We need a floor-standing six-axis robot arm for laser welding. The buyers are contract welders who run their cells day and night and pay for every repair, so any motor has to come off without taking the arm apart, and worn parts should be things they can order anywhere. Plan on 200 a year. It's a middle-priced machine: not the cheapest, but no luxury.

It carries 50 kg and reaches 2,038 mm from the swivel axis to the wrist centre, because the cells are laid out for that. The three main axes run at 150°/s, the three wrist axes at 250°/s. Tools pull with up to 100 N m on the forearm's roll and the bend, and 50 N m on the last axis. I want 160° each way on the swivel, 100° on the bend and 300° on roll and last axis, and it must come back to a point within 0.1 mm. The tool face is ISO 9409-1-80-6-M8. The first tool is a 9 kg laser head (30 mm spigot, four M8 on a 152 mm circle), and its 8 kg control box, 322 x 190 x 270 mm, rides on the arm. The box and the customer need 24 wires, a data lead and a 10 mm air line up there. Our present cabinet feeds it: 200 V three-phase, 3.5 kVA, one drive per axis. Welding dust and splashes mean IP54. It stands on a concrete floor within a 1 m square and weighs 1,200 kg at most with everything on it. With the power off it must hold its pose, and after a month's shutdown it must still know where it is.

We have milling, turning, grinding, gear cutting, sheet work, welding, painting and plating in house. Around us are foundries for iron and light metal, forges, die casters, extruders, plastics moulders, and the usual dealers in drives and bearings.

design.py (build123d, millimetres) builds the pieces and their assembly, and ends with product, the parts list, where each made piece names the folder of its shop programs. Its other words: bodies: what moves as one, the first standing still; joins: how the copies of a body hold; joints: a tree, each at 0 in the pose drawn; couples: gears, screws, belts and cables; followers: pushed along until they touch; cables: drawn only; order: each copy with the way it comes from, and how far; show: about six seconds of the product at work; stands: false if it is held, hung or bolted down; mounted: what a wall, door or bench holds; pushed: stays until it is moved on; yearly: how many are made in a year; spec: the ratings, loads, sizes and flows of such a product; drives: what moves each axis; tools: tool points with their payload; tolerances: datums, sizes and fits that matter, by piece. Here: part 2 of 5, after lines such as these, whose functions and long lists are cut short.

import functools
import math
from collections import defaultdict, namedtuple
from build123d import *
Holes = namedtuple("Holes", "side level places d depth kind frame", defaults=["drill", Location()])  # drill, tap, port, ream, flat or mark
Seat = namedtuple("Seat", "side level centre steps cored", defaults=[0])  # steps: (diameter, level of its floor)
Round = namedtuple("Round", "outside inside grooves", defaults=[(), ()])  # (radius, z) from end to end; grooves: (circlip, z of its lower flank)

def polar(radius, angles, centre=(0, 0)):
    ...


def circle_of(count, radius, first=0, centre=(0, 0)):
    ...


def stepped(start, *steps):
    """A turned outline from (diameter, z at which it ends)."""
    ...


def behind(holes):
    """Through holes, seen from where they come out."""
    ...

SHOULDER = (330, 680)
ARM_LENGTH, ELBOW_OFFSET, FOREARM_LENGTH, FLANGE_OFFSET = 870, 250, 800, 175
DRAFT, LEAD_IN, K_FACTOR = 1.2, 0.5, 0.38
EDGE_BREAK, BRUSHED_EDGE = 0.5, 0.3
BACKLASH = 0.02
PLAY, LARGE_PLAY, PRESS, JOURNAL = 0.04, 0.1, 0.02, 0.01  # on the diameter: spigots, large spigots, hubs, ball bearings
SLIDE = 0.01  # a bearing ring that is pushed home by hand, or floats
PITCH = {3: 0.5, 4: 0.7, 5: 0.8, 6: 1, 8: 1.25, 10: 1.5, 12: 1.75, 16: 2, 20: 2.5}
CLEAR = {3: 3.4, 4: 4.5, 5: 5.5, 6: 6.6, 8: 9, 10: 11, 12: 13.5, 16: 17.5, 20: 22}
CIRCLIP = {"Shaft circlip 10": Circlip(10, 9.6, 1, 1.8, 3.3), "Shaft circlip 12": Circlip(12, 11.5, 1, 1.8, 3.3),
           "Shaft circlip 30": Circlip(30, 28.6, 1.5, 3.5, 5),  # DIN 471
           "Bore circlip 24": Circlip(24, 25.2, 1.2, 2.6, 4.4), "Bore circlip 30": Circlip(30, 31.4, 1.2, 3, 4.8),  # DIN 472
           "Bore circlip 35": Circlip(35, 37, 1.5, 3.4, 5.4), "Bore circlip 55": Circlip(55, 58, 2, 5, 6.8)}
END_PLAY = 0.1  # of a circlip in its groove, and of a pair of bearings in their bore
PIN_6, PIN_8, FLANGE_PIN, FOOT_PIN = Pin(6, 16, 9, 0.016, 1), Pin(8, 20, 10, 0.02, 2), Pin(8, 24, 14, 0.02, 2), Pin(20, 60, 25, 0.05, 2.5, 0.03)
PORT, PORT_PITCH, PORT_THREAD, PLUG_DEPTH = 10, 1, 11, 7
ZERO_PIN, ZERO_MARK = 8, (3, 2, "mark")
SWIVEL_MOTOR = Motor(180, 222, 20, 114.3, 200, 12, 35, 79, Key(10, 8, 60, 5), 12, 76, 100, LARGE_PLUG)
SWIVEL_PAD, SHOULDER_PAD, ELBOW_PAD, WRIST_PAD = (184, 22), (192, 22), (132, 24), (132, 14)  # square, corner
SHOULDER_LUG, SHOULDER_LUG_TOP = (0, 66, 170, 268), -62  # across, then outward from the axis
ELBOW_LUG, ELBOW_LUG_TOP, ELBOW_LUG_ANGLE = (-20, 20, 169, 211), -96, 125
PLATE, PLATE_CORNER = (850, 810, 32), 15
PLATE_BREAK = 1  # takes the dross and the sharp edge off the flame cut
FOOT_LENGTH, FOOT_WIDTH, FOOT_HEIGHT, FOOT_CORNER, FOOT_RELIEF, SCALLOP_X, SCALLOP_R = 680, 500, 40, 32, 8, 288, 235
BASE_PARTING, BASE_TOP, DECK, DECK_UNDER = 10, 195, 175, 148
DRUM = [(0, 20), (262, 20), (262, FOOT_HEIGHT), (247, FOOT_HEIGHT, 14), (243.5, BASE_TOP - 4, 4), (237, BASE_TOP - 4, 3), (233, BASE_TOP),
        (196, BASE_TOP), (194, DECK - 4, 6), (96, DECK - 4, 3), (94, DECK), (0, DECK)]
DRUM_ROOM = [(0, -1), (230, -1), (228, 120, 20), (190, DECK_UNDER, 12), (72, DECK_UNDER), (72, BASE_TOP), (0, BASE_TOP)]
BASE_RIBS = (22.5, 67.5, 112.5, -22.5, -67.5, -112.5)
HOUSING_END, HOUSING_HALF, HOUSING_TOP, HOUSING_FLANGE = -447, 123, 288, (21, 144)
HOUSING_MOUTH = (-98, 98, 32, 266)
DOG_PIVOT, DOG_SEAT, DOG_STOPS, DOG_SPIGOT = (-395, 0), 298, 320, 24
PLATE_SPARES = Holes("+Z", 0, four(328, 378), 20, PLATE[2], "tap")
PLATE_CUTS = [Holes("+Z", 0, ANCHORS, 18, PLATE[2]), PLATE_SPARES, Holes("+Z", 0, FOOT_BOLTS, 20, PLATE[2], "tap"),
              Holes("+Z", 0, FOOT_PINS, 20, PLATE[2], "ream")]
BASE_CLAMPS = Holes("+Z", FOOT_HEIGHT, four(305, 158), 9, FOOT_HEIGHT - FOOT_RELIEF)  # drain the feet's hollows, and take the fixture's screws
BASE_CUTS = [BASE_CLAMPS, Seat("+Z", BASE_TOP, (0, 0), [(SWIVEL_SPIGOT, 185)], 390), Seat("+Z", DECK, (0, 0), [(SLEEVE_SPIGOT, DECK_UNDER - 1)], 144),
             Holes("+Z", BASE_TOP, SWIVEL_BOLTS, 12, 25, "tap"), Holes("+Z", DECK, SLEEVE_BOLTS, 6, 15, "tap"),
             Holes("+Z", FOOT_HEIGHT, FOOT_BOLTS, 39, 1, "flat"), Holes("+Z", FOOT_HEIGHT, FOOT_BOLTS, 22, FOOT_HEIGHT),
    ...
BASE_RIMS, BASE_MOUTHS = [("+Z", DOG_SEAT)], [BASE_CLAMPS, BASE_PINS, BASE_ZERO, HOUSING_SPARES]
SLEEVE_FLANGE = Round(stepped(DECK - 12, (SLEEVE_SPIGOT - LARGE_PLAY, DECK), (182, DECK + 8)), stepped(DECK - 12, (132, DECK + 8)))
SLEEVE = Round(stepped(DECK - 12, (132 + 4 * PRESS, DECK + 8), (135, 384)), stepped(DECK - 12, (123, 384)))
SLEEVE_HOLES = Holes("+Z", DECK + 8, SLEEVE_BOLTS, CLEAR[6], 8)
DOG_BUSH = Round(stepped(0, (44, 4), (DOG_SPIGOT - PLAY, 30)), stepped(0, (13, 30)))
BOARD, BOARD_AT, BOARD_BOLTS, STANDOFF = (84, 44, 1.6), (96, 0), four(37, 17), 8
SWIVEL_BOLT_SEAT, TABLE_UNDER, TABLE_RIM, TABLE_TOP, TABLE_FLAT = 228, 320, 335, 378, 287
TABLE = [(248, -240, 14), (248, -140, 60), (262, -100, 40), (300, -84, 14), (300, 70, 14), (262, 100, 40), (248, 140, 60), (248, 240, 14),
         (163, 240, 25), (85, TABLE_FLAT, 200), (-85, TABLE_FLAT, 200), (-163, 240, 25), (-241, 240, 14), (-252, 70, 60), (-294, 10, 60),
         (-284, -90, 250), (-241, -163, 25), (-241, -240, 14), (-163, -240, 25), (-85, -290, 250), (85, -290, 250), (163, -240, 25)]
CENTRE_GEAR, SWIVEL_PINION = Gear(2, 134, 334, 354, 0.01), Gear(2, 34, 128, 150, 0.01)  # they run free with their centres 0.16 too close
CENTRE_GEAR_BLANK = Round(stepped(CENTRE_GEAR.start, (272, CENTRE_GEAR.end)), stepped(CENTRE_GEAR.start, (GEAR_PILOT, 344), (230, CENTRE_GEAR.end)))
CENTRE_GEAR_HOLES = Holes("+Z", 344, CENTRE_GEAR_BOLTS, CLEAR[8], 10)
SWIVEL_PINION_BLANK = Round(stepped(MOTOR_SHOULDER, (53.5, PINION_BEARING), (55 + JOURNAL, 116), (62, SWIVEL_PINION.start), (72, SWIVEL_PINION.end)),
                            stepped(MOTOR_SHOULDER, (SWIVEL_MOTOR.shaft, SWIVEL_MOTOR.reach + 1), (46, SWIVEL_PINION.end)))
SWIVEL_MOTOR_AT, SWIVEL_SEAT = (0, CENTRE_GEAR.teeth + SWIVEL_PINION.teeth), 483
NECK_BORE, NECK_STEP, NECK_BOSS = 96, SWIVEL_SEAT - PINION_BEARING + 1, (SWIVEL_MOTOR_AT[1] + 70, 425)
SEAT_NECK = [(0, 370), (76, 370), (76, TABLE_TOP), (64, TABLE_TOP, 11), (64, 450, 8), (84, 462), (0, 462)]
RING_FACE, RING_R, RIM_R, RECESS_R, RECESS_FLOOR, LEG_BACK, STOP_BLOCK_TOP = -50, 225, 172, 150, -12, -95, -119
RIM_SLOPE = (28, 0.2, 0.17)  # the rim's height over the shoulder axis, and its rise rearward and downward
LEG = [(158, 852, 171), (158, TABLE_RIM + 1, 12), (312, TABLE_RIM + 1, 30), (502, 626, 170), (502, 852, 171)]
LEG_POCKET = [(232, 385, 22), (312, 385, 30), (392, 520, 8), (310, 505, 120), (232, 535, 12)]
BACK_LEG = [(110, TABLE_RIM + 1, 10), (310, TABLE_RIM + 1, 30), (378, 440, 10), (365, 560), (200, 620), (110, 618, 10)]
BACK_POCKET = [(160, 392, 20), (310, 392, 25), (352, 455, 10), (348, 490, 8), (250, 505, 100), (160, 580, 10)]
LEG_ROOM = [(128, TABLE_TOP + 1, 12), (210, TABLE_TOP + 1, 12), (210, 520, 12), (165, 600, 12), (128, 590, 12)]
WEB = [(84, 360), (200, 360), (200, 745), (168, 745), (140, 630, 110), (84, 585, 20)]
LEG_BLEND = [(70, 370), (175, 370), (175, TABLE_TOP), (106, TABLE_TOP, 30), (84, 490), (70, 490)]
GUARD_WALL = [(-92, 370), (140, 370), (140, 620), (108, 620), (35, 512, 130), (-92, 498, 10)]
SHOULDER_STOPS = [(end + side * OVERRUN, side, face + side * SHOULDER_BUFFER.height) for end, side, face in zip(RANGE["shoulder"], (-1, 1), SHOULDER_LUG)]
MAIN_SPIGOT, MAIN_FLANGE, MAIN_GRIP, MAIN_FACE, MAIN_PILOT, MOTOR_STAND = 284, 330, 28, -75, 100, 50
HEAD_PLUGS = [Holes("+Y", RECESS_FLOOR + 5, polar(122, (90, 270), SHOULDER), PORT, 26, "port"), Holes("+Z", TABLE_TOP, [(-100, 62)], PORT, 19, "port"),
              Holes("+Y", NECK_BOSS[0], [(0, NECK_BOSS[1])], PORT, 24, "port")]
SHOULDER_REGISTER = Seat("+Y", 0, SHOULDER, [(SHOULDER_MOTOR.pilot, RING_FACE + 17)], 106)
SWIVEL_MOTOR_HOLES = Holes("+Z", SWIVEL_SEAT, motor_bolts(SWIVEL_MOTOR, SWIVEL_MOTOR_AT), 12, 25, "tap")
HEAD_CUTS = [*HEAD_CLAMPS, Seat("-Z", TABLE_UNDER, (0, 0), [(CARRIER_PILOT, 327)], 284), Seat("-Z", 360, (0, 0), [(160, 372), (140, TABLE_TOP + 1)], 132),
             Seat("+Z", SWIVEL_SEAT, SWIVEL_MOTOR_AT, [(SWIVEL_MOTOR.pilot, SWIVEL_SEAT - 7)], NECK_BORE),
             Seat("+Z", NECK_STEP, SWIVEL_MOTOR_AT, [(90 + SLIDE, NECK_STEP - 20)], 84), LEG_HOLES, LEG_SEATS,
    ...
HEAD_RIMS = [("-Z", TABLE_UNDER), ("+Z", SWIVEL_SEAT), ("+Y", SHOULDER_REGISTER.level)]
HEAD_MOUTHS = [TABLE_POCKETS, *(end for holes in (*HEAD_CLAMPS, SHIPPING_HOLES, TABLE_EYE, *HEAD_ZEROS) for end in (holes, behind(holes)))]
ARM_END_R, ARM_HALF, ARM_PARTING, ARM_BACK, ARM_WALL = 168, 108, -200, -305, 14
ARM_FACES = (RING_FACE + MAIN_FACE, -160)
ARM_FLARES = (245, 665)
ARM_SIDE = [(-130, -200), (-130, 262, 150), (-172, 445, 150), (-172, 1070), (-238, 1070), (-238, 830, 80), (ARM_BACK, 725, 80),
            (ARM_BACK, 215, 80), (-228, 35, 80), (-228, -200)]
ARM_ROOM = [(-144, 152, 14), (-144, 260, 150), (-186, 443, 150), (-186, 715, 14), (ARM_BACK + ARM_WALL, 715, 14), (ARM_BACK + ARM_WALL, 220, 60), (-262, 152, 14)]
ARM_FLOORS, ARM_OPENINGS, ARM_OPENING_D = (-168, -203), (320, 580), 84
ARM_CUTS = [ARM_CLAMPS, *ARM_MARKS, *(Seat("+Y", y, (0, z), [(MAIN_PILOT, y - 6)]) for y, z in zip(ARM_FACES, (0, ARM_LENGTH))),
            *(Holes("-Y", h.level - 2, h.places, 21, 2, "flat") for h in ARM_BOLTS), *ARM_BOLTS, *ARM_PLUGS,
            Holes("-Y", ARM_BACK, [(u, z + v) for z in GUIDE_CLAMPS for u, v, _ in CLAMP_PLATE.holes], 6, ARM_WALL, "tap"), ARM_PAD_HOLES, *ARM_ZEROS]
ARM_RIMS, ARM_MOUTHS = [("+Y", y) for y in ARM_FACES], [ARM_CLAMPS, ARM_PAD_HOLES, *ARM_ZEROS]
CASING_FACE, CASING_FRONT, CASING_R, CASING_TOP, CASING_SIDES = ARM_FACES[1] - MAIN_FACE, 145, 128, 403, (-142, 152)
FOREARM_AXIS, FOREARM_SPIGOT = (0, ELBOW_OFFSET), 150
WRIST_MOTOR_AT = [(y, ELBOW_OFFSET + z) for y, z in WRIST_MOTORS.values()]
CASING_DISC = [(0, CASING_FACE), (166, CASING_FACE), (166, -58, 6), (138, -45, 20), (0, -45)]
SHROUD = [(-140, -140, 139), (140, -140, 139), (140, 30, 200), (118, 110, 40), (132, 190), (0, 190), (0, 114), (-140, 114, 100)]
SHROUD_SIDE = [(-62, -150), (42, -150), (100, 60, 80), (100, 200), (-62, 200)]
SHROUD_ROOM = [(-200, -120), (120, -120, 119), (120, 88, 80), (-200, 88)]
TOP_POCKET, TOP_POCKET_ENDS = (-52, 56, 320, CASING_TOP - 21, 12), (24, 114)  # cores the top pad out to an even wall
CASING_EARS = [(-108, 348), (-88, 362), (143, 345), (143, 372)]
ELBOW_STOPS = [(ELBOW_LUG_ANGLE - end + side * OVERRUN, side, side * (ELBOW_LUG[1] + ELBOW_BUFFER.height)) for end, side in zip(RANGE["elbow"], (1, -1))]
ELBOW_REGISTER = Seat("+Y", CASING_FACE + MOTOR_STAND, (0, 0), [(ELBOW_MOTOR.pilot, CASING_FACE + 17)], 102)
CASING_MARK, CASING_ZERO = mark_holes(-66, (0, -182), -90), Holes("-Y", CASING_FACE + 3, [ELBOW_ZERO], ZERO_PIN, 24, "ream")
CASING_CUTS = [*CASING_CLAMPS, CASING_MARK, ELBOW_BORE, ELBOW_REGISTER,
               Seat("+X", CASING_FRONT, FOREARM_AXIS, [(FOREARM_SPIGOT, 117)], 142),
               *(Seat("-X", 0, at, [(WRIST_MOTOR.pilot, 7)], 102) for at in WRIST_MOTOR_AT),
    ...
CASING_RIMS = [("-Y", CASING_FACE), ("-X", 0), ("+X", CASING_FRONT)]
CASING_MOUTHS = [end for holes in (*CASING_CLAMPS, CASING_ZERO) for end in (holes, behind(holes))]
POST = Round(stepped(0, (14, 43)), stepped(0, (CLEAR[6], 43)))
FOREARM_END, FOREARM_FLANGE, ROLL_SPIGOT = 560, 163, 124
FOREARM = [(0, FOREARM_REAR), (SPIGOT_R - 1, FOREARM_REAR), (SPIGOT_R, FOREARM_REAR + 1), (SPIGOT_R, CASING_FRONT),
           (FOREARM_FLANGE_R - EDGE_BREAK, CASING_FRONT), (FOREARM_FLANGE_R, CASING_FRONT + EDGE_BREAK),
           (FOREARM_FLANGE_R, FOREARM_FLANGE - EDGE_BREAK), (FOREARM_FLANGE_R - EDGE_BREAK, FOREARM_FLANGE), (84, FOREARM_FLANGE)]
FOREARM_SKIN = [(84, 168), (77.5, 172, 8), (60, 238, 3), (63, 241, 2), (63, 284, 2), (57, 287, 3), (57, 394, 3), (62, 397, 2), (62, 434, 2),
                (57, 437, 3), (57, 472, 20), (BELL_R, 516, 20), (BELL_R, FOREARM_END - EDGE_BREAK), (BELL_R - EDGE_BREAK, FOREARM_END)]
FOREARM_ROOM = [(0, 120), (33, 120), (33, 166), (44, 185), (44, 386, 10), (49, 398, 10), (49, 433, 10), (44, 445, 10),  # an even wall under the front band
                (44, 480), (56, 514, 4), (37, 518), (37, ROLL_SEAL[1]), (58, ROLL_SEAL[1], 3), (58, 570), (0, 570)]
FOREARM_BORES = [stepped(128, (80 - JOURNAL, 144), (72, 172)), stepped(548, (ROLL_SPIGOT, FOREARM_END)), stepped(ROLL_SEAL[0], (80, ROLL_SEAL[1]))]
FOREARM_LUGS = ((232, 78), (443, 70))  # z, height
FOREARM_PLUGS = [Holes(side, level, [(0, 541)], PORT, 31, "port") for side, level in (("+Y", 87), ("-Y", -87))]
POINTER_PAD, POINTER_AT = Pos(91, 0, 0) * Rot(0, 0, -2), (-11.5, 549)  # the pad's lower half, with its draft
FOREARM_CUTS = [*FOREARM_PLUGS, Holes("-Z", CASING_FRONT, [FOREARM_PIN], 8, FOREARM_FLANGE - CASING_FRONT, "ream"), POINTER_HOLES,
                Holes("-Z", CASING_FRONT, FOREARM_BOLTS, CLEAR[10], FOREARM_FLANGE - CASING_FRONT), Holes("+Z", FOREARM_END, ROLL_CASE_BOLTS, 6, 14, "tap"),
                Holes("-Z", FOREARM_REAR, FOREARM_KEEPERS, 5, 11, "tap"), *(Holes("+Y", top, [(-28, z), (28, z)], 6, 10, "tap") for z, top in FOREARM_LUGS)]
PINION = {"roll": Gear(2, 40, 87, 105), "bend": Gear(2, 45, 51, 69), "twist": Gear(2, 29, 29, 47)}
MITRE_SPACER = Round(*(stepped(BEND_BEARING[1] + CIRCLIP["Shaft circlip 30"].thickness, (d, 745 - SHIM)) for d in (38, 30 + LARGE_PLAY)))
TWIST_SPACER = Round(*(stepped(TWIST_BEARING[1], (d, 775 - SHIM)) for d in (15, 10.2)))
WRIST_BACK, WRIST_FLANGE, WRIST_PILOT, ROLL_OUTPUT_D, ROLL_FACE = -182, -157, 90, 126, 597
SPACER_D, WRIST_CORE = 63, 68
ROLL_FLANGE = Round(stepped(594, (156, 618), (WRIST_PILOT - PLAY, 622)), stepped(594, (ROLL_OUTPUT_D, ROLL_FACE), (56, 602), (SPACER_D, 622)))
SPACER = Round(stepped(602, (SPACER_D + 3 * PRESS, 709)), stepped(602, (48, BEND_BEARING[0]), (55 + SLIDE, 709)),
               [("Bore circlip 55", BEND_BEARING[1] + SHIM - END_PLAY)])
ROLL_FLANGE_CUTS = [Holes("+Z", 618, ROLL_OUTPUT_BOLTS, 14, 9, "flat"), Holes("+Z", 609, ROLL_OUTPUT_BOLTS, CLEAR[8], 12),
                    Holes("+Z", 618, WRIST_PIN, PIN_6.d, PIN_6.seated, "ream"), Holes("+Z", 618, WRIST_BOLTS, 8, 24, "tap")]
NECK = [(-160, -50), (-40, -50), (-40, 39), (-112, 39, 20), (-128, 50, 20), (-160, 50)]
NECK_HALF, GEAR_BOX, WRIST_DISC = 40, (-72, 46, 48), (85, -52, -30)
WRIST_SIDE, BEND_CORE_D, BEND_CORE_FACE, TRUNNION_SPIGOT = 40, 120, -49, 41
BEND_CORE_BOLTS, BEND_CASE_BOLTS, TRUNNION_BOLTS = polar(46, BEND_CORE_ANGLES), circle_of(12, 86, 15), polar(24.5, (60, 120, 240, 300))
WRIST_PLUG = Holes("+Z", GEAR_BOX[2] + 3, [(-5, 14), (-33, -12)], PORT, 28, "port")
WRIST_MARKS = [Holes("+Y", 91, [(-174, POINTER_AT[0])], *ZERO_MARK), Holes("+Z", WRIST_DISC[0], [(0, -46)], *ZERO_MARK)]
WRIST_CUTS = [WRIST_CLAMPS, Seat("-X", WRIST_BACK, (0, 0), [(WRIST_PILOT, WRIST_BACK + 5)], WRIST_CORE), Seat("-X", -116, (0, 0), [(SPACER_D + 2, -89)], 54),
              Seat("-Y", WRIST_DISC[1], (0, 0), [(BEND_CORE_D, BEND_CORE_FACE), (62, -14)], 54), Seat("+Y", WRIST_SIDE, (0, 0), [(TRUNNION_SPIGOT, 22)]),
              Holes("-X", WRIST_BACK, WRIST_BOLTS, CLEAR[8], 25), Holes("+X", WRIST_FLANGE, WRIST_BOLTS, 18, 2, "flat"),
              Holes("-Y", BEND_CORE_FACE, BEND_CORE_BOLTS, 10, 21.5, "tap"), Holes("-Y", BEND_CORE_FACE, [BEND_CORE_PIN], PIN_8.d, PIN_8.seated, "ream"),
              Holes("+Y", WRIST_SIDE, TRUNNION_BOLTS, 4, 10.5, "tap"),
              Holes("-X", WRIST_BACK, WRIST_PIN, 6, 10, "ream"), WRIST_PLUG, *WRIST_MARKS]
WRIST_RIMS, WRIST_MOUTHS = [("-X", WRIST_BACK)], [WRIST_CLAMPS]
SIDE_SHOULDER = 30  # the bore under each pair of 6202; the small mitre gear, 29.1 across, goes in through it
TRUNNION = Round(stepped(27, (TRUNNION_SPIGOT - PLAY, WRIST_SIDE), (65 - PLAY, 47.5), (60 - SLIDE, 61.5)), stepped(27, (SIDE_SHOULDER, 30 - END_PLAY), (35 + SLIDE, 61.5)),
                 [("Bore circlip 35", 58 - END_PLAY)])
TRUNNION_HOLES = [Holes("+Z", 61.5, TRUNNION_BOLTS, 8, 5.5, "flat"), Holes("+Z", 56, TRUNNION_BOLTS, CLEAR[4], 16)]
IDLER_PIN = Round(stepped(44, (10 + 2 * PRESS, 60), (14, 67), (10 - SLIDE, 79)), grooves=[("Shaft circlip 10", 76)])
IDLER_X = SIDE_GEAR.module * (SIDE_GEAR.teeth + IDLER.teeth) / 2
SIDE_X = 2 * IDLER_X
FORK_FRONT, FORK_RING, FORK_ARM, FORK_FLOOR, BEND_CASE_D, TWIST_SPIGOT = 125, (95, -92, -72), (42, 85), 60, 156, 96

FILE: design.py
FORK_ARM_OUTLINE = [(-53, -46, 14), (20, -58, 80), (FORK_FRONT - 2, -58, 8), (FORK_FRONT - 2, 58, 8), (20, 58, 80), (-53, 46, 14)]
BRIDGE = [(88, -50, 8), (106, -76), (FORK_FRONT, -76), (FORK_FRONT, 76), (106, 76), (88, 50, 8)]
BRIDGE_FRONT = [(-86, -56, 6), (-32, -75, 30), (32, -75, 30), (62, -50), (62, 50), (32, 75, 30), (-32, 75, 30), (-86, 56, 6)]
SIDE_COVER_BOLTS = [(x, s * z) for x, z in ((-41, 35), (40, 49), (108, 47)) for s in (1, -1)]
SIDE_COVER_TOP, SIDE_COVER_CROWN = 103, [(-14, -40, 8), (20, -46, 60), (108, -46, 8), (108, 46, 8), (20, 46, 60), (-14, 40, 8)]
TWIST_CASE_BOLTS = polar(68, (69, 83, 97, 111, -69, -83, -97, -111))
FORK_KEEPER, FORK_KEEPER_SEAT = (SIDE_X - 23, 0), FORK_FLOOR - 2
# Four more clamp the 6812's outer ring on its shoulder: their seats lie just under its face
TRUNNION_BEARING = (48, 58)
KEEPER_POCKETS = Holes("+Y", FORK_ARM[1], polar(44.5, (45, 152, -45, -152)), 16, FORK_ARM[1] - TRUNNION_BEARING[1] + END_PLAY, "flat")
TWIST_INLET, TWIST_OUTLET = [(108, 0)], Holes("-X", -60, [(0, 143)], PORT, 9, "port")  # the outlet is in the reducer's case
FORK_PLUGS = [*(Holes(side, level, [(IDLER_X + 8, 72)], PORT, 25, "port") for side, level in (("+Z", 58), ("-Z", -58))), Holes("-Y", FORK_RING[1], TWIST_INLET, PORT, 74, "port")]
FORK_MARKS = [Holes("+Z", FORK_RING[0], [(0, -78)], *ZERO_MARK), Holes("+Z", 75, [(119, 0)], *ZERO_MARK)]
FORK_CUTS = [Seat("-Y", FORK_RING[1], (0, 0), [(BEND_CASE_D, FORK_RING[2] + 1)], 148),
             Seat("+Y", FORK_ARM[1], (0, 0), [(82, FORK_FLOOR), (78 - PRESS, TRUNNION_BEARING[0]), (75, FORK_ARM[0] - 1)], 66), Seat("+Y", FORK_ARM[1], (IDLER_X, 0), [(75, FORK_FLOOR)]),
             Seat("+Y", FORK_ARM[1], (SIDE_X, 0), [(40, FORK_FLOOR), (35 + SLIDE, 30 - END_PLAY), (SIDE_SHOULDER, 6)]),
             Seat("+X", FORK_FRONT, (0, 0), [(TWIST_SPIGOT, 120.5), (40, 81)]),
             Holes("-Y", FORK_RING[1], BEND_CASE_BOLTS, 6, FORK_RING[2] - FORK_RING[1], "tap"), Holes("+Y", FORK_ARM[1], SIDE_COVER_BOLTS, 5, 12, "tap"),
             Holes("+Y", FORK_FLOOR, [FORK_KEEPER], 16, FORK_FLOOR - FORK_KEEPER_SEAT, "flat"), Holes("+Y", FORK_KEEPER_SEAT, [FORK_KEEPER], 5, 10.5, "tap"),
             KEEPER_POCKETS, Holes("+Y", FORK_ARM[1] - KEEPER_POCKETS.depth, KEEPER_POCKETS.places, 5, 10.5, "tap"),
             Holes("+Y", FORK_FLOOR, [(IDLER_X, 0)], 10, 18, "ream"), Holes("+X", FORK_FRONT, TWIST_CASE_BOLTS, 6, 17, "tap"), *FORK_PLUGS, *FORK_MARKS]
FORK_RIMS = [("-Y", FORK_RING[1]), ("+Y", FORK_ARM[1]), ("+X", FORK_FRONT)]
SIDE_COVER_CUTS = [Holes("+Y", SIDE_COVER_TOP, SIDE_COVER_BOLTS, 13, 12, "flat"), Holes("+Y", FORK_ARM[1] + 6, SIDE_COVER_BOLTS, CLEAR[5], 6)]
BEND_COVER = Round(((95, 100), (95, 107), (78, 107), (56, 130)), stepped(100, (140, 105), (112, 116), (32 + SLIDE, 126), (26, 127)))
BEND_COVER_HOLES, BEND_COVER_PLUG = Holes("+Z", 107, BEND_CASE_BOLTS, CLEAR[6], 7), Holes("+Z", 130, [(0, -40)], PORT, 15, "port")
# ISO 9409-1-80-6-M8
TOOL_BOLTS, TOOL_PIN, FLANGE_BOLTS, TWIST_FACE = circle_of(6, 40), (0, -40), circle_of(8, 18.5, 22.5), 156
TOOL_SPIGOT = 100  # h6, ground
TOOL_FLANGE = Round(stepped(153, (120, 165), (TOOL_SPIGOT, FLANGE_OFFSET)), stepped(153, (60, TWIST_FACE), (10, 169), (50, FLANGE_OFFSET)))
TWIST_PIN, TWIST_MARK = Holes("-Z", TWIST_FACE, [(24, 0)], PIN_6.d, PIN_6.seated, "ream"), Holes("+Y", 60, [(0, 159)], *ZERO_MARK)
TOOL_FLANGE_CUTS = [Holes("+Z", FLANGE_OFFSET, TOOL_BOLTS, 8, 14, "tap"), Holes("+Z", FLANGE_OFFSET, [TOOL_PIN], 8, 14, "ream"),
                    Holes("+Z", FLANGE_OFFSET, [(0, 42)], 6, 10, "ream"), Holes("+Z", 169, FLANGE_BOLTS, 11, 6.5, "flat"),
                    Holes("+Z", 162.5, FLANGE_BOLTS, CLEAR[6], 6.5)]
ADAPTER_FACE, HEAD_BOLTS, HEAD_SPIGOT, HEAD_PIN = 199, circle_of(4, 76, 45), 30, (55, 0)
ADAPTER = Round(stepped(170, (50 - PLAY, FLANGE_OFFSET), (176, ADAPTER_FACE)), stepped(170, (HEAD_SPIGOT, ADAPTER_FACE)))
ADAPTER_CUTS = [Holes("+Z", ADAPTER_FACE, TOOL_BOLTS, 14, 10, "flat"), Holes("+Z", ADAPTER_FACE - 10, TOOL_BOLTS, CLEAR[8], 14),
                Holes("+Z", ADAPTER_FACE, [HEAD_PIN], 6, 8, "ream"), Holes("+Z", ADAPTER_FACE, HEAD_BOLTS, 8, 24, "tap")]
ADAPTER_PIN = Holes("-Z", FLANGE_OFFSET, [TOOL_PIN], 8, 11, "ream")  # blind, so that the pin stays shut in
BEAM_Z = 310  # the laser's beam runs along -y, this far from the wrist centre


# ================================================================ sketches and features
CUT, KEEP = Mode.SUBTRACT, Mode.INTERSECT


def point(axis, level, u, v):
    return {"X": Vector(level, u, v), "Y": Vector(u, level, v), "Z": Vector(u, v, level)}[axis[-1]]


def toward(side):
    return point(side, -1 if side[0] == "-" else 1, 0, 0)


def plane(axis, level):
    return {"X": Plane.YZ.offset(level), "Y": Plane.XZ.offset(-level), "Z": Plane.XY.offset(level)}[axis]


def outline(corners):
    """A polygon; a third number rounds that corner."""
    if sum(a[0] * b[1] - a[1] * b[0] for a, b in zip(corners, [*corners[1:], corners[0]])) < 0:
        corners = corners[::-1]
    with BuildSketch(mode=Mode.PRIVATE) as sketch:
        Polygon(*[c[:2] for c in corners], align=None)
        for u, v, radius in (c for c in corners if len(c) > 2):
            fillet(sketch.vertices().sort_by_distance((u, v, 0))[0], radius)
    return sketch.sketch


def oblong(u0, u1, v0, v1, radius=0):
    return outline([(*p, radius) if radius else p for p in ((u0, v0), (u1, v0), (u1, v1), (u0, v1))])


def square(size, centre=(0, 0), radius=0):
    return oblong(centre[0] - size / 2, centre[0] + size / 2, centre[1] - size / 2, centre[1] + size / 2, radius)


def pad(sizes, centre=(0, 0)):
    return square(sizes[0], centre, sizes[1])


def discs(d, places=((0, 0),)):
    with BuildSketch(mode=Mode.PRIVATE) as sketch:
        with Locations(*places):
            Circle(d / 2)
    return sketch.sketch


def hexagon(across_flats):
    return outline(circle_of(6, across_flats / math.sqrt(3)))


def merged(*sketches, less=(), within=None):
    with BuildSketch(mode=Mode.PRIVATE) as sketch:
        for shape in sketches:
            add(shape)
        for shape in less:
            add(shape, mode=CUT)
        if within:
            add(within, mode=KEEP)
    return sketch.sketch


def prism(sketch, axis, start, end, mode=Mode.ADD, draft=0, edge=0):
    """Extrudes a sketch along an axis; edge rounds the rim of its far end."""
    way = point(axis, 1 if end > start else -1, 0, 0)
    faces = [f if f.normal_at().dot(way) > 0 else -f for f in (plane(axis, start) * sketch).faces()]
    with BuildPart(mode=Mode.PRIVATE) as feature:
        extrude(faces, abs(end - start), dir=way)
        if draft:
            walls = [f for f in feature.faces() if abs(f.normal_at().dot(way)) < 0.01]
            add(feature.solid().draft(walls, Plane(point(axis, start, 0, 0), z_dir=way), draft), mode=Mode.REPLACE)
        if edge:
            fillet(feature.edges().group_by(Axis((0, 0, 0), way))[-1], edge)
    return feature.part if mode == Mode.PRIVATE else add(feature.part, mode=mode)


def rod(d, axis, start, end, places=((0, 0),), mode=Mode.ADD, edge=0):
    return prism(discs(d, places), axis, start, end, mode, edge=edge)


def spun(corners, axis="Z", centre=(0, 0), mode=Mode.ADD):
    """Revolves (radius, level) corners about an axis."""
    origin, along, across = point(axis, 0, *centre), point(axis, 1, 0, 0), point(axis, 0, -1, 0)
    return revolve(Plane(origin, x_dir=across, z_dir=across.cross(along)) * outline(list(corners)), Axis(origin, along), mode=mode)


def blend(part, radius):
    """The casting fillet round the foot of the last feature."""
    foot = part.edges(Select.NEW)
    if foot and len(part.solids()) == 1:
        fillet(foot, radius)


def broken(line, sign, size=LEAD_IN):
    """A turned outline with a chamfer on each square corner that stands out; sign is -1 in a bore."""
    padded = [(line[0][0] - sign * 9, line[0][1]), *line, (line[-1][0] - sign * 9, line[-1][1])]
    result = []
    for (r0, z0), (r, z), (r1, z1) in zip(padded, padded[1:], padded[2:]):
        if z0 == z and r1 == r and sign * (r - r0) > size:
            result += [(r - sign * size, z), (r, z + size)]
        elif r0 == r and z1 == z and sign * (r - r1) > size:
            result += [(r, z - size), (r - sign * size, z)]
        else:
            result.append((r, z))
    return result


def solid_of(line):
    return [(0, line[0][1]), *line, (0, line[-1][1])]


def bore_line(shape, size=LEAD_IN):
    line = broken(shape.inside, -1, size)
    return line if shape.inside[-1][1] == shape.outside[-1][1] else [*line[:-2], shape.inside[-1]]


def turn(shape):
    spun(solid_of(broken(shape.outside, 1)))
    if shape.inside:
        spun(solid_of(bore_line(shape)), mode=CUT)
    for name, z in shape.grooves:
        clip = CIRCLIP[name]
        revolve(Plane.XZ * oblong(clip.d - clip.groove / 2, clip.groove / 2, z, z + clip.thickness + END_PLAY), Axis.Z, mode=CUT)


def ring(outside, inside=()):
    """A stepped ring without chamfers."""
    spun([*outside, *inside[::-1]] if inside else solid_of(outside))


def machine(*cuts):
    """Cuts seats, each step with its lead-in, and holes; a tapped hole is drilled two pitches deeper."""
    cutters = []
    for cut in cuts:
        axis, out = cut.side[1], -1 if cut.side[0] == "-" else 1
        if isinstance(cut, Seat):
            line, top, centres, frame = [], cut.level, [cut.centre], Location()
            for d, floor in cut.steps:
                line += [(d / 2 + LEAD_IN, top), (d / 2, top - out * LEAD_IN), (d / 2, floor)]
                top = floor
        else:
            floor, centres, frame = cut.level - out * cut.depth, cut.places, cut.frame
            pilot = [(tap_drill(cut.d), floor - 2 * out * PITCH[cut.d])] if cut.kind == "tap" else []
            if cut.kind == "port":
                floor, pilot = cut.level - out * PORT_THREAD, [(PORT - PORT_PITCH, floor)]
            line = stepped(cut.level + out, (cut.d, floor), *pilot)
            if cut.kind == "mark":  # it ends in the drill's point
                line += ((0.1, floor - out * 0.3 * cut.d),)
        cutter = spun(solid_of(line), axis, mode=Mode.PRIVATE)
        cutters += [frame * Pos(point(axis, 0, *at)) * cutter for at in centres]
    if cutters:
        add(cutters, mode=CUT)


def countersink(*mouths):
    cutters = []
    for holes in mouths:
        floor = holes.level + (EDGE_BREAK + 1) * (1 if holes.side[0] == "-" else -1)
        cone = spun(solid_of([(holes.d / 2 + EDGE_BREAK, holes.level), (holes.d / 2 - 1, floor)]), holes.side[1], mode=Mode.PRIVATE)
        cutters += [Pos(point(holes.side, 0, *at)) * cone for at in holes.places]
    if cutters:
        add(cutters, mode=CUT)


def tap_drill(d):
    return round(d - PITCH[d] + 0.01, 1)


def keyway_top(d, key):
    return d / 2 + key.height - key.sunk + 0.2


def hub_keyway(d, key, start, end):
    prism(oblong(0, keyway_top(d, key), -key.width / 2, key.width / 2), "Z", start, end, CUT)


def key_outline(key, middle=0):
    with BuildSketch(mode=Mode.PRIVATE) as sketch:
        with Locations((0, middle)):
            SlotOverall(key.length, key.width, rotation=90)
    return sketch.sketch


def tooth_gap(module, teeth, thinning=BACKLASH):
    """One flank of the gap that lies on +x, from the root to past the tip: a 20 degree involute."""
    pitch, base = module * teeth / 2, module * teeth / 2 * math.cos(math.radians(20))

    def involute(r):
        angle = math.acos(min(1, base / r))
        return math.tan(angle) - angle

    radii = [pitch + module * k for k in (-1.25, -0.65, -0.2, 0.25, 0.7, 1.15)]
    angles = [module * (math.pi / 2 + thinning) / (2 * pitch) - involute(pitch) + involute(r) for r in radii]
    return [(r * math.cos(a), r * math.sin(a)) for r, a in zip(radii, angles)]


def turned_piece(shape, *cuts):
    with BuildPart() as piece:
        turn(shape)
        machine(*cuts)
    return piece.part


def keyed_shaft(shape, keyways):
    with BuildPart() as piece:
        turn(shape)
        for key, d, middle in keyways:
            prism(key_outline(key, middle), "X", d / 2 - key.sunk, d / 2 + 1, CUT)
    return piece.part


def spur_gear(blank, gear, key=None, cuts=()):
    """A tooth and the keyway lie on +x."""
    flank = tooth_gap(gear.module, gear.teeth, BACKLASH + gear.eased)
    with BuildSketch(Plane.XY.offset(gear.start)) as gap:
        with BuildLine():
            for side in (1, -1):
                Spline(*((x, side * y) for x, y in flank))
            for x, y in (flank[0], flank[-1]):
                Line((x, y), (x, -y))
        make_face()
    with BuildPart() as piece:
        turn(blank)
        cutter = extrude(gap.sketch, gear.end - gear.start, dir=(0, 0, 1), mode=Mode.PRIVATE)
        with PolarLocations(0, gear.teeth, 180 / gear.teeth):
            add(cutter, mode=CUT)
        if key:
            hub_keyway(2 * min(r for r, _ in blank.inside), key, blank.inside[0][1], blank.inside[-1][1])
        machine(*cuts)
    return piece.part


def bend_allowance(sheet, angle):
    return math.radians(abs(angle)) * sheet.thickness * (1 + K_FACTOR)


def leaves(sheet):
    """Where the flat lies after each bend; the inner radius is one thickness."""
    places = [Location()]
    for x, angle in sheet.bends:
        half, height = bend_allowance(sheet, angle) / 2, 2 * sheet.thickness if angle > 0 else -sheet.thickness
        places.append(places[-1] * Pos(x - half, 0, height) * Rot(0, -angle, 0) * Pos(-x - half, 0, -height))
    return places


def sheet_piece(sheet):
    flat = merged(outline(sheet.corners), less=[discs(d, [(x, y)]) for x, y, d in (*sheet.holes, *sheet.tapped)]
                  + [oblong(x - w / 2, x + w / 2, y - h / 2, y + h / 2, 2) for x, y, w, h in sheet.windows])
    limits = [-999, *(x + s * bend_allowance(sheet, angle) / 2 for x, angle in sheet.bends for s in (-1, 1)), 999]
    with BuildPart() as piece:
        for k, place in enumerate(leaves(sheet)):
            leaf = merged(flat, within=oblong(limits[2 * k], limits[2 * k + 1], -999, 999))
            extrude(place * leaf, sheet.thickness)
            if k < len(sheet.bends):
                angle, edge = sheet.bends[k][1], leaf.edges().sort_by(Axis.X)[-1].bounding_box()
                hinge = Axis((edge.max.X, 0, 2 * sheet.thickness if angle > 0 else -sheet.thickness), (0, -angle, 0))
                revolve(place * (plane("X", edge.max.X) * oblong(edge.min.Y, edge.max.Y, 0, sheet.thickness)), hinge.located(place), abs(angle))
    return piece.part


# ================================================================ castings: skin, cored room, machined piece
@functools.cache
def base_skin():
    foot = merged(oblong(-FOOT_LENGTH / 2, FOOT_LENGTH / 2, -FOOT_WIDTH / 2, FOOT_WIDTH / 2, FOOT_CORNER), less=[discs(2 * SCALLOP_R, [(SCALLOP_X + SCALLOP_R, 0)])])
    with BuildSketch() as rounded:
        add(foot)
        fillet([v for v in rounded.vertices() if v.X > SCALLOP_X and abs(v.Y) < 200], 60)
    with BuildPart() as skin:
        spun(DRUM)
        for side in (1, -1):
            prism(oblong(-300, 300, side * (FOOT_WIDTH / 2 - 2), side * 300), "Z", 60, 0, CUT, DRAFT)
        prism(rounded.sketch, "Z", BASE_PARTING, FOOT_HEIGHT, draft=DRAFT, edge=5)
        prism(rounded.sketch, "Z", BASE_PARTING, 0, draft=DRAFT)
        prism(oblong(-100, 100, -300, 300), "Z", -1, FOOT_RELIEF, CUT, 20)
        for centre in BASE_CLAMPS.places:
            prism(discs(36, [centre]), "Z", -1, FOOT_RELIEF, CUT, 10)
        prism(oblong(HOUSING_END + 5, -236, -HOUSING_HALF, HOUSING_HALF, 12), "Z", BASE_PARTING, HOUSING_TOP, draft=DRAFT, edge=5)
        prism(oblong(-300, -205, -HOUSING_HALF + 3, HOUSING_HALF - 3), "Z", 20, BASE_TOP - 10, draft=DRAFT)
        prism(oblong(HOUSING_END - 20, HOUSING_END + HOUSING_FLANGE[0], -HOUSING_FLANGE[1], HOUSING_FLANGE[1]), "Z", BASE_PARTING, HOUSING_TOP, draft=DRAFT)
        prism(square(900), "X", HOUSING_END, HOUSING_END - 30, CUT)
        prism(discs(60, [DOG_PIVOT]), "Z", HOUSING_TOP - 1, DOG_SEAT, draft=5)
        blend(skin, 5)
        for side in (1, -1):  # the dog's stops
            prism(outline([(-345, side * 48, 6), (-298, side * 60, 6), (-298, side * 110, 6), (-345, side * 110, 6)]), "Z", HOUSING_TOP - 1, DOG_STOPS, draft=2, edge=3)
            blend(skin, 5)
    return skin.part


@functools.cache
def base_room():
    with BuildPart() as room:
        spun(DRUM_ROOM)
        rib = prism(outline([(150, 160), (150, 140), (222, 12), (240, 12), (240, 160)]), "Y", -9, 9, Mode.PRIVATE)
        add([Rot(0, 0, angle) * rib for angle in BASE_RIBS], mode=CUT)
        prism(oblong(*HOUSING_MOUTH, 12), "X", HOUSING_END - 1, -262, edge=10)
        prism(oblong(-88, 88, HOUSING_MOUTH[2] + 2, 135, 14), "X", -280, -150)
    return room.part


@functools.cache
def head_skin():
    height, rearward, downward = RIM_SLOPE
    slope = Plane((SHOULDER[0], height, SHOULDER[1]), z_dir=(rearward, 1, downward))
    with BuildPart() as leg:
        prism(outline(LEG), "Y", -30, 130, draft=DRAFT)
        split(bisect_by=slope, keep=Keep.BOTTOM)
        fillet(leg.faces().filter_by(slope).edges(), 7)
    with BuildPart() as guard:
        spun([(104, 370), (130, 370), (128, 630), (106, 630)])
        prism(outline(GUARD_WALL), "Y", -140, 62, KEEP)
        prism(oblong(-140, 0, -62, 100), "Z", 360, 640, CUT)
    with BuildPart() as back:
        prism(outline(BACK_LEG), "Y", -30, LEG_BACK, draft=DRAFT, edge=6)
        prism(discs(2 * RIM_R + 6, [SHOULDER]), "Y", LEG_BACK - 1, -29, CUT, DRAFT)
        angle, _, face = SHOULDER_STOPS[1]
        prism(Pos(*SHOULDER) * Rot(0, 0, -angle) * oblong(face - 45, face + 2, 171, 230), "Y", LEG_BACK - 1, -29, CUT, DRAFT)
    with BuildPart() as skin:
        prism(outline(TABLE), "Z", TABLE_RIM, TABLE_TOP, edge=6)
        prism(merged(*(oblong(x - 40, x + 40, -300, 300) for x in (-200, -66, 66, 200)), within=outline(TABLE), less=[oblong(-300, 300, -205, 205)]), "Z", TABLE_RIM, 323)
        rod(394, "Z", TABLE_RIM, TABLE_UNDER)
        rod(110, "Z", TABLE_RIM, TABLE_UNDER, [SWIVEL_MOTOR_AT])
        prism(oblong(242, 284, -20, 20, 8), "Z", TABLE_RIM + 5, 292, edge=3)  # meets the dog
        blend(skin, 5)
        add([leg.part, back.part, guard.part])
        prism(outline(WEB), "Y", -35, 42, edge=12)
        add(Pos(195, 0) * Rot(0, 0, -math.degrees(math.atan(rearward))) * prism(outline(LEG_BLEND), "X", -52, 12, Mode.PRIVATE))
        rod(208, "Z", TABLE_TOP, 700, mode=CUT)
        spun([(0, RING_FACE), (168, RING_FACE), (170, RING_FACE + 3), (RING_R - 1, RING_FACE + 3, 3), (RING_R, -30), (RING_R - 0.5, -20, 4),
              (RIM_R + 5, -20, 6), (RIM_R + 3, -3, 6), (0, -3)], "Y", SHOULDER)
        prism(outline([(370, 448), (447, 448, 5), (447, 520), (370, 520)]), "Y", -30, -8, draft=DRAFT, edge=3)
        prism(outline([(370, 448), (447, 448, 5), (447, 520), (370, 520)]), "Y", -30, RING_FACE + 4, draft=DRAFT)
        for angle, side, face in SHOULDER_STOPS:
            prism(Pos(*SHOULDER) * Rot(0, 0, -angle) * oblong(face, face + side * 36, 168, 228, 3), "Y", -30, STOP_BLOCK_TOP, draft=DRAFT, edge=2)
        prism(outline([(338, 862, 4), (388, 856, 4), (388, 890, 4), (338, 898, 4)]), "Y", -21, -10, draft=3)  # zero mark
        prism(oblong(286, 314, 840, 870, 5), "Y", -21, 6, draft=3, edge=2)
        prism(discs(2 * RECESS_R + 6, [SHOULDER]), "Y", 130, RECESS_FLOOR, CUT, DRAFT, 8)
        prism(pad(SHOULDER_PAD, SHOULDER), "Y", RECESS_FLOOR - 1, 0, draft=5)
        blend(skin, 5)
        prism(oblong(284, 304, 770, 838), "Y", RECESS_FLOOR - 1, -2, draft=5, edge=3)  # rib from the motor's pad to the rim
        for at in HEAD_PLUGS[0].places:
            prism(discs(28, [at]), "Y", RECESS_FLOOR - 1, HEAD_PLUGS[0].level, draft=5)
            blend(skin, 3)
        prism(outline(LEG_POCKET), "Y", 125, -10, CUT, DRAFT, 4)
        prism(outline(BACK_POCKET), "Y", STOP_BLOCK_TOP - 1, -52, CUT, DRAFT, 5)
        prism(outline(LEG_ROOM), "Y", LEG_BACK - 1, 18, CUT, DRAFT, 6)
        prism(oblong(180, 208, 400, 520, 12), "Y", 0, 62, CUT, DRAFT, 6)
        spun(SEAT_NECK, "Z", SWIVEL_MOTOR_AT)
        prism(pad(SWIVEL_PAD, SWIVEL_MOTOR_AT), "Z", SWIVEL_SEAT, SWIVEL_SEAT - 25, edge=4)
        rod(34, "Y", SWIVEL_MOTOR_AT[1], NECK_BOSS[0], [(0, NECK_BOSS[1])], edge=3)
        blend(skin, 5)
    return skin.part


@functools.cache
def head_room():
    with BuildPart() as room:
        ring(stepped(TABLE_UNDER - 1, (284, 360), (132, TABLE_TOP + 1)))
        spun(solid_of(stepped(329, (84, NECK_STEP), (NECK_BORE, SWIVEL_SEAT + 1))), "Z", SWIVEL_MOTOR_AT)
        spun(solid_of(stepped(RING_FACE - 1, (276, RING_FACE + 18), (SHOULDER_REGISTER.cored, 1))), "Y", SHOULDER)
    return room.part


@functools.cache
def arm_skin():
    def flare(z, waist):
        """Where the line from the waist touches the round end."""
        reach = math.hypot(ARM_HALF, waist - z)
        angle = math.atan2(waist - z, ARM_HALF) - math.copysign(math.acos(ARM_END_R / reach), waist - z)
        return ARM_END_R * math.cos(angle), z + ARM_END_R * math.sin(angle)

    edge = [flare(0, ARM_FLARES[0]), (ARM_HALF, ARM_FLARES[0]), (ARM_HALF, ARM_FLARES[1]), flare(ARM_LENGTH, ARM_FLARES[1])]
    other = [(-x, z) for x, z in edge]
    with BuildSketch() as front:
        with BuildLine():
            FilletPolyline(*edge, radius=150)
            FilletPolyline(*other, radius=150)
            ThreePointArc(edge[0], (0, -ARM_END_R), other[0])
            ThreePointArc(edge[-1], (0, ARM_LENGTH + ARM_END_R), other[-1])
        make_face()
    with BuildSketch() as dish:
        add(merged(discs(264), within=oblong(-140, 140, -140, 34)))
        add(oblong(-80, 80, 0, 136, 25))
        fillet([v for v in dish.vertices() if abs(v.Y - 34) < 0.1], 11)
    with BuildPart() as skin:
        prism(front.sketch, "Y", ARM_PARTING, -120, draft=DRAFT)
        prism(front.sketch, "Y", ARM_PARTING, -310, draft=DRAFT)
        prism(outline(ARM_SIDE), "X", -200, 200, KEEP)
        for way, radius in ((1, 26), (-1, 20)):
            rims = [e for f in skin.faces() if way * f.normal_at().Y > 0.5 for e in f.edges()]
            fillet([e for e in rims if sum(e.is_same(o) for o in rims) == 1], radius)
        for face, floor, place in zip(ARM_FACES, ARM_FLOORS, (Pos(0, 0), Pos(0, ARM_LENGTH) * Rot(0, 0, 180))):
            prism(place * discs(272), "Y", face - 14, face, draft=5)
            blend(skin, 3)
            prism(place * dish.sketch, "Y", ARM_BACK - 1, floor, CUT, DRAFT, 4)
        back, fore, inner, outer = SHOULDER_LUG
        prism(outline([(back, inner, 6), (fore, inner, 6), (fore, outer, 12), (back, outer - 18, 20)]), "Y", -140, SHOULDER_LUG_TOP, draft=DRAFT, edge=4)
        blend(skin, 5)
        at_elbow = Pos(0, ARM_LENGTH) * Rot(0, 0, -ELBOW_LUG_ANGLE)
        for lug, top in ((oblong(-136, -95, 195, 235, 5), -128), (oblong(-128, -90, 668, 725, 5), -176)):
            prism(lug, "Y", ARM_PARTING, top, draft=DRAFT, edge=2)
            prism(lug, "Y", ARM_PARTING, ARM_PARTING - 14, draft=DRAFT, edge=2)
            blend(skin, 5)
        root = at_elbow * oblong(-26, 26, 145, ELBOW_LUG[3] + 5, 6)
        for top in (-146, -226):
            prism(root, "Y", ARM_PARTING, top, draft=DRAFT, edge=2)
        prism(at_elbow * oblong(*ELBOW_LUG, 4), "Y", -147, ELBOW_LUG_TOP, draft=DRAFT, edge=2)
        blend(skin, 2.5)
        prism(oblong(-4, 44, 628, 682, 6), "Y", -173, -169, draft=10)
        blend(skin, 3)
    return skin.part


@functools.cache
def arm_room():
    with BuildPart() as room:
        for side in (1, -1):
            prism(outline(ARM_ROOM), "X", 0, side * (ARM_HALF - ARM_WALL), edge=12)
        rod(ARM_OPENING_D, "Y", -220, -120, [(0, z) for z in ARM_OPENINGS])
    return room.part

@functools.cache
def casing_skin():
    with BuildPart() as shroud:
        prism(outline(SHROUD), "Y", -60, 110)
        prism(outline(SHROUD_SIDE), "X", -150, 150, KEEP)
        rims = [e for f in shroud.faces() if f.normal_at().Y > 0.5 for e in f.edges()]
        fillet([e for e in rims if sum(e.is_same(o) for o in rims) == 1 and e.center().Z < 185 and not (abs(e.center().X) < 1 and e.center().Z > 114)], 9)
        prism(outline(SHROUD_ROOM), "Y", 120, -70, CUT)
        prism(oblong(20, 100, -30, 66, 14), "Z", 50, 126, CUT, edge=10)
        prism(outline([(8, 60), (-70, -61), (-200, -61), (-200, 120), (8, 120)]), "Z", -150, 0, CUT)
        prism(outline([(-45, 105), (-112, -61), (-200, -61), (-200, 105)]), "Z", 0, 120, CUT)
    with BuildPart() as skin:
        prism(discs(2 * CASING_R, [FOREARM_AXIS]), "X", 0, CASING_FRONT, draft=DRAFT)
        for at, length in zip(WRIST_MOTOR_AT, (124, 88, 66)):
            prism(pad(WRIST_PAD, at), "X", 0, 26, draft=DRAFT, edge=4)
            blend(skin, 5)
            prism(discs(124, [at]), "X", 0, length, draft=DRAFT, edge=10)
            blend(skin, 5)
        prism(oblong(-72, 80, 300, CASING_TOP, 6), "X", 4, 134, edge=4)
        blend(skin, 3)
        prism(oblong(CASING_SIDES[0], -60, 196, 314, 6), "X", 4, 122, edge=4)
        prism(oblong(60, CASING_SIDES[1], 244, 316, 6), "X", 4, 124, edge=4)
        blend(skin, 3)
        prism(oblong(90, CASING_SIDES[1], 152, 214, 6), "X", 4, 76, edge=4)
        for y, z in CASING_EARS:
            prism(oblong(min(y, 0) - 12, max(y, 0) + 8, z - 45, z + 12, 8), "X", 2, 20)
        for angle, side, face in ELBOW_STOPS:
            prism(Rot(0, 0, -angle) * oblong(face, side * 5, 160, 213), "Y", ELBOW_LUG_TOP + 2, -150, CUT)
            corner = [(face + 10, 212, 3), (face + 46, 164, 6)] if side > 0 else [(face - 46, 212)]  # the rear block clears the twist motor
            prism(Rot(0, 0, -angle) * outline([(face, 130), (face, 212), *corner, (face + side * 46, 105)]), "Y", -50, -140)
        rod(MAIN_FLANGE + 8, "Y", CASING_FACE, -150, mode=CUT)
        spun(CASING_DISC, "Y")
        add(shroud.part)
        prism(pad(ELBOW_PAD), "Y", -46, CASING_FACE + MOTOR_STAND)
        blend(skin, 5)
        for angle, half in ((-81, 13), (-104, 22)):  # zero marks
            prism(Rot(0, 0, angle) * oblong(150, 202, -half, half, 5), "Y", CASING_FACE + 3, -58, edge=2)
        prism(oblong(-32, 26, -197, -150), "Y", CASING_FACE + 3, CASING_MARK.level)
    return skin.part


@functools.cache
def casing_room():
    with BuildPart() as room:
        spun([(0, 22), (108, 22, 6), (108, 118, 8), (71, 118), (71, CASING_FRONT + 1), (0, CASING_FRONT + 1)], "X", FOREARM_AXIS)
        for at, gear in zip(WRIST_MOTOR_AT, PINION.values()):
            rod(102, "X", -1, gear.end + 7, [at], edge=4)
        for end in TOP_POCKET_ENDS:
            prism(oblong(*TOP_POCKET), "X", sum(TOP_POCKET_ENDS) / 2, end, edge=8)
        spun(solid_of(stepped(CASING_FACE - 1, (276, CASING_FACE + 18), (ELBOW_REGISTER.cored, ELBOW_REGISTER.level + 1))), "Y")
    return room.part


def forearm_lugs():
    for z, top in FOREARM_LUGS:
        prism(oblong(-40, 40, z - 11, z + 11, 9), "Y", 30, top, draft=2, edge=2)
    for end in (17, -24):  # the roll pointer's pad
        prism(oblong(60, POINTER_PAD.position.X, 512, FOREARM_END - 3, 3), "Y", 0, end, draft=2)
    for plug in FOREARM_PLUGS:
        prism(discs(26, plug.places), "Y", 0.8 * plug.level, plug.level, draft=5)


@functools.cache
def wrist_skin():
    with BuildPart() as skin:
        for side in (1, -1):
            prism(outline(NECK), "Z", 0, side * NECK_HALF)
        fillet([e for e in skin.edges() if abs(e.center().Z) > NECK_HALF - 1 and NECK[0][0] + 1 < e.center().X < NECK[1][0] - 1], 12)
        spun([(0, WRIST_BACK), (82, WRIST_BACK), (82, WRIST_FLANGE, 2), (0, WRIST_FLANGE)], "X")
        blend(skin, 3)
        prism(outline([(GEAR_BOX[0], -38), (GEAR_BOX[0] + 14, -GEAR_BOX[2], 8), (GEAR_BOX[1], -GEAR_BOX[2], 24), (GEAR_BOX[1], GEAR_BOX[2], 24),
                       (GEAR_BOX[0] + 14, GEAR_BOX[2], 8), (GEAR_BOX[0], 38)]), "Y", -35, WRIST_SIDE - 3, edge=5)
        rod(70, "Y", 30, WRIST_SIDE)
        rod(2 * WRIST_DISC[0], "Y", *WRIST_DISC[1:], edge=5)
        rod(112, "Y", WRIST_DISC[2], -20, edge=3)  # gives the reducer's screws two diameters of thread
        rod(22, "Z", GEAR_BOX[2] - 5, WRIST_PLUG.level, WRIST_PLUG.places, edge=2)
        prism(oblong(WRIST_BACK + 2, WRIST_FLANGE - 3, -17, 17, 3), "Y", 78, WRIST_MARKS[0].level, edge=2)  # zero mark
    return skin.part


@functools.cache
def wrist_room():
    with BuildPart() as room:
        spun([(0, WRIST_BACK - 1), (WRIST_CORE / 2, WRIST_BACK - 1), (WRIST_CORE / 2, -116), (27, -116), (27, -90), (32, -90), (32, 35, 6), (0, 35)], "X")
        rod(54, "Y", 0, WRIST_DISC[1] - 1)
    return room.part


@functools.cache
def fork_skin():
    with BuildPart() as skin:
        prism(outline(BRIDGE), "Y", -90, 70)
        prism(outline(BRIDGE_FRONT), "X", 80, FORK_FRONT, KEEP)
        prism(merged(discs(2 * FORK_RING[0]), outline([(30, -90), (FORK_FRONT - 3, -58, 6), (FORK_FRONT - 3, 58, 6), (30, 90)])), "Y", *FORK_RING[1:])
        blend(skin, 2)
        prism(outline(FORK_ARM_OUTLINE), "Y", FORK_ARM[1], FORK_ARM[0], edge=4)
        prism(oblong(74, 100, -28, 28, 9), "Y", FORK_ARM[0] + 5, -27, edge=4)
    return skin.part


@functools.cache
def fork_room():
    with BuildPart() as room:
        rod(148, "Y", FORK_RING[1] - 1, FORK_RING[2] + 1)
        rod(66, "Y", FORK_ARM[0] - 1, FORK_ARM[1] + 1)
    return room.part


@functools.cache
def side_cover_skin():
    with BuildPart() as skin:
        prism(outline(FORK_ARM_OUTLINE), "Y", FORK_ARM[1], FORK_ARM[1] + 3)
        eaves = [(x + (2 if x < 0 else -2 if x > 100 else 0), z - math.copysign(2, z), r) for x, z, r in FORK_ARM_OUTLINE]
        loft([plane("Y", y) * outline(c) for y, c in ((FORK_ARM[1] + 3, FORK_ARM_OUTLINE), (FORK_ARM[1] + 9, eaves), (SIDE_COVER_TOP, SIDE_COVER_CROWN))], ruled=True)
    return skin.part


@functools.cache
def side_cover_room():
    with BuildPart() as room:
        prism(oblong(-21, 101, -35, 35, 20), "Y", FORK_ARM[1] - 6, FORK_ARM[1] + 10, draft=10, edge=4)
    return room.part


def flats(part, side, level):
    """The flat faces that look toward a side at a level."""
    return [f for f in part.faces().filter_by(GeomType.PLANE)
            if f.normal_at().dot(toward(side)) > 0.9999 and abs((f.center() - point(side, level, 0, 0)).dot(toward(side))) < 0.001]


def seat_face(part, side, level):
    return max(flats(part, side, level), key=lambda f: f.area)


def casting(skin, room, cuts, rims=(), mouths=()):
    with BuildPart() as piece:
        add(skin)
        for side, level in rims:
            for edge in seat_face(skin, side, level).outer_wire().edges():  # a chamfer runs on through tangent edges; the foot of a wall gets none
                sharp = [e for e in seat_face(piece.part, side, level).edges() if e.distance_to(edge @ 0.5) < 0.01]
                if sharp and not skin.is_inside(edge @ 0.5 + toward(side), 0.1):
                    chamfer(sharp, EDGE_BREAK)
        add(room, mode=CUT)
        machine(*cuts)
        countersink(*mouths)
    return piece.part


# ================================================================ made pieces
def plate_outline():
    with BuildSketch(mode=Mode.PRIVATE) as sketch:
        Rectangle(*PLATE[:2])
        chamfer(sketch.vertices(), PLATE_CORNER)
    return sketch.sketch


def make_floor_plate():
    with BuildPart() as piece:
        prism(plate_outline(), "Z", -PLATE[2], 0)
        chamfer(piece.edges().filter_by(Plane.XY), PLATE_BREAK)
        machine(*PLATE_CUTS)
        countersink(PLATE_SPARES)
    return piece.part


def make_forearm():
    with BuildPart() as piece:
        spun([*FOREARM, *FOREARM_SKIN, (0, FOREARM_END)])
        forearm_lugs()
        spun(FOREARM_ROOM, mode=CUT)
        spun(solid_of([*broken(FOREARM_BORES[0], -1)[:-2], FOREARM_BORES[0][-1]]), mode=CUT)
        for bore in FOREARM_BORES[1:]:
            spun(solid_of([bore[0], *broken(bore, -1)[2:]]), mode=CUT)
        machine(*FOREARM_CUTS)
    return piece.part


def make_battery_board():
    with BuildPart() as piece:
        prism(oblong(-BOARD[0] / 2, BOARD[0] / 2, -BOARD[1] / 2, BOARD[1] / 2), "Z", 0, BOARD[2])
        rod(3.2, "Z", 0, BOARD[2], BOARD_BOLTS, CUT)
    return piece.part


def make_base():
    return casting(base_skin(), base_room(), BASE_CUTS, BASE_RIMS, BASE_MOUTHS)


def make_turning_head():
    return casting(head_skin(), head_room(), HEAD_CUTS, HEAD_RIMS, [*HEAD_MOUTHS, behind(SWIVEL_MOTOR_HOLES)])


def make_lower_arm():
    return casting(arm_skin(), arm_room(), ARM_CUTS, ARM_RIMS, ARM_MOUTHS)


def make_elbow_casing():
    return casting(casing_skin(), casing_room(), CASING_CUTS, CASING_RIMS, CASING_MOUTHS)


def make_wrist_body():
    return casting(wrist_skin(), wrist_room(), WRIST_CUTS, WRIST_RIMS, WRIST_MOUTHS)


def make_bend_fork():
    return casting(fork_skin(), fork_room(), FORK_CUTS, FORK_RIMS)


def make_side_cover():
    return casting(side_cover_skin(), side_cover_room(), SIDE_COVER_CUTS)


def make_cable_sleeve():
    return turned_piece(SLEEVE)


def make_sleeve_flange():
    return turned_piece(SLEEVE_FLANGE, SLEEVE_HOLES)


def make_dog_bush():
    return turned_piece(DOG_BUSH)


def make_cover_post():
    return turned_piece(POST)


def make_roll_flange():
    return turned_piece(ROLL_FLANGE, *ROLL_FLANGE_CUTS)


def make_spacer_tube():
    return turned_piece(SPACER)


def make_mitre_spacer():
    return turned_piece(MITRE_SPACER)


def make_twist_spacer():
    with BuildPart() as piece:
        ring(TWIST_SPACER.outside, TWIST_SPACER.inside)
    return piece.part


def make_trunnion():
    return turned_piece(TRUNNION, *TRUNNION_HOLES)


def make_idler_pin():
    return turned_piece(IDLER_PIN)


def make_bend_cover():
    return turned_piece(BEND_COVER, BEND_COVER_HOLES, BEND_COVER_PLUG)


def make_tool_flange():
    return turned_piece(TOOL_FLANGE, *TOOL_FLANGE_CUTS, TWIST_PIN, TWIST_MARK)


def make_head_adapter():
    return turned_piece(ADAPTER, *ADAPTER_CUTS, ADAPTER_PIN)


def make_centre_gear():
    return spur_gear(CENTRE_GEAR_BLANK, CENTRE_GEAR, cuts=[CENTRE_GEAR_HOLES])


def make_swivel_pinion():
    return spur_gear(SWIVEL_PINION_BLANK, SWIVEL_PINION, SWIVEL_MOTOR.key)
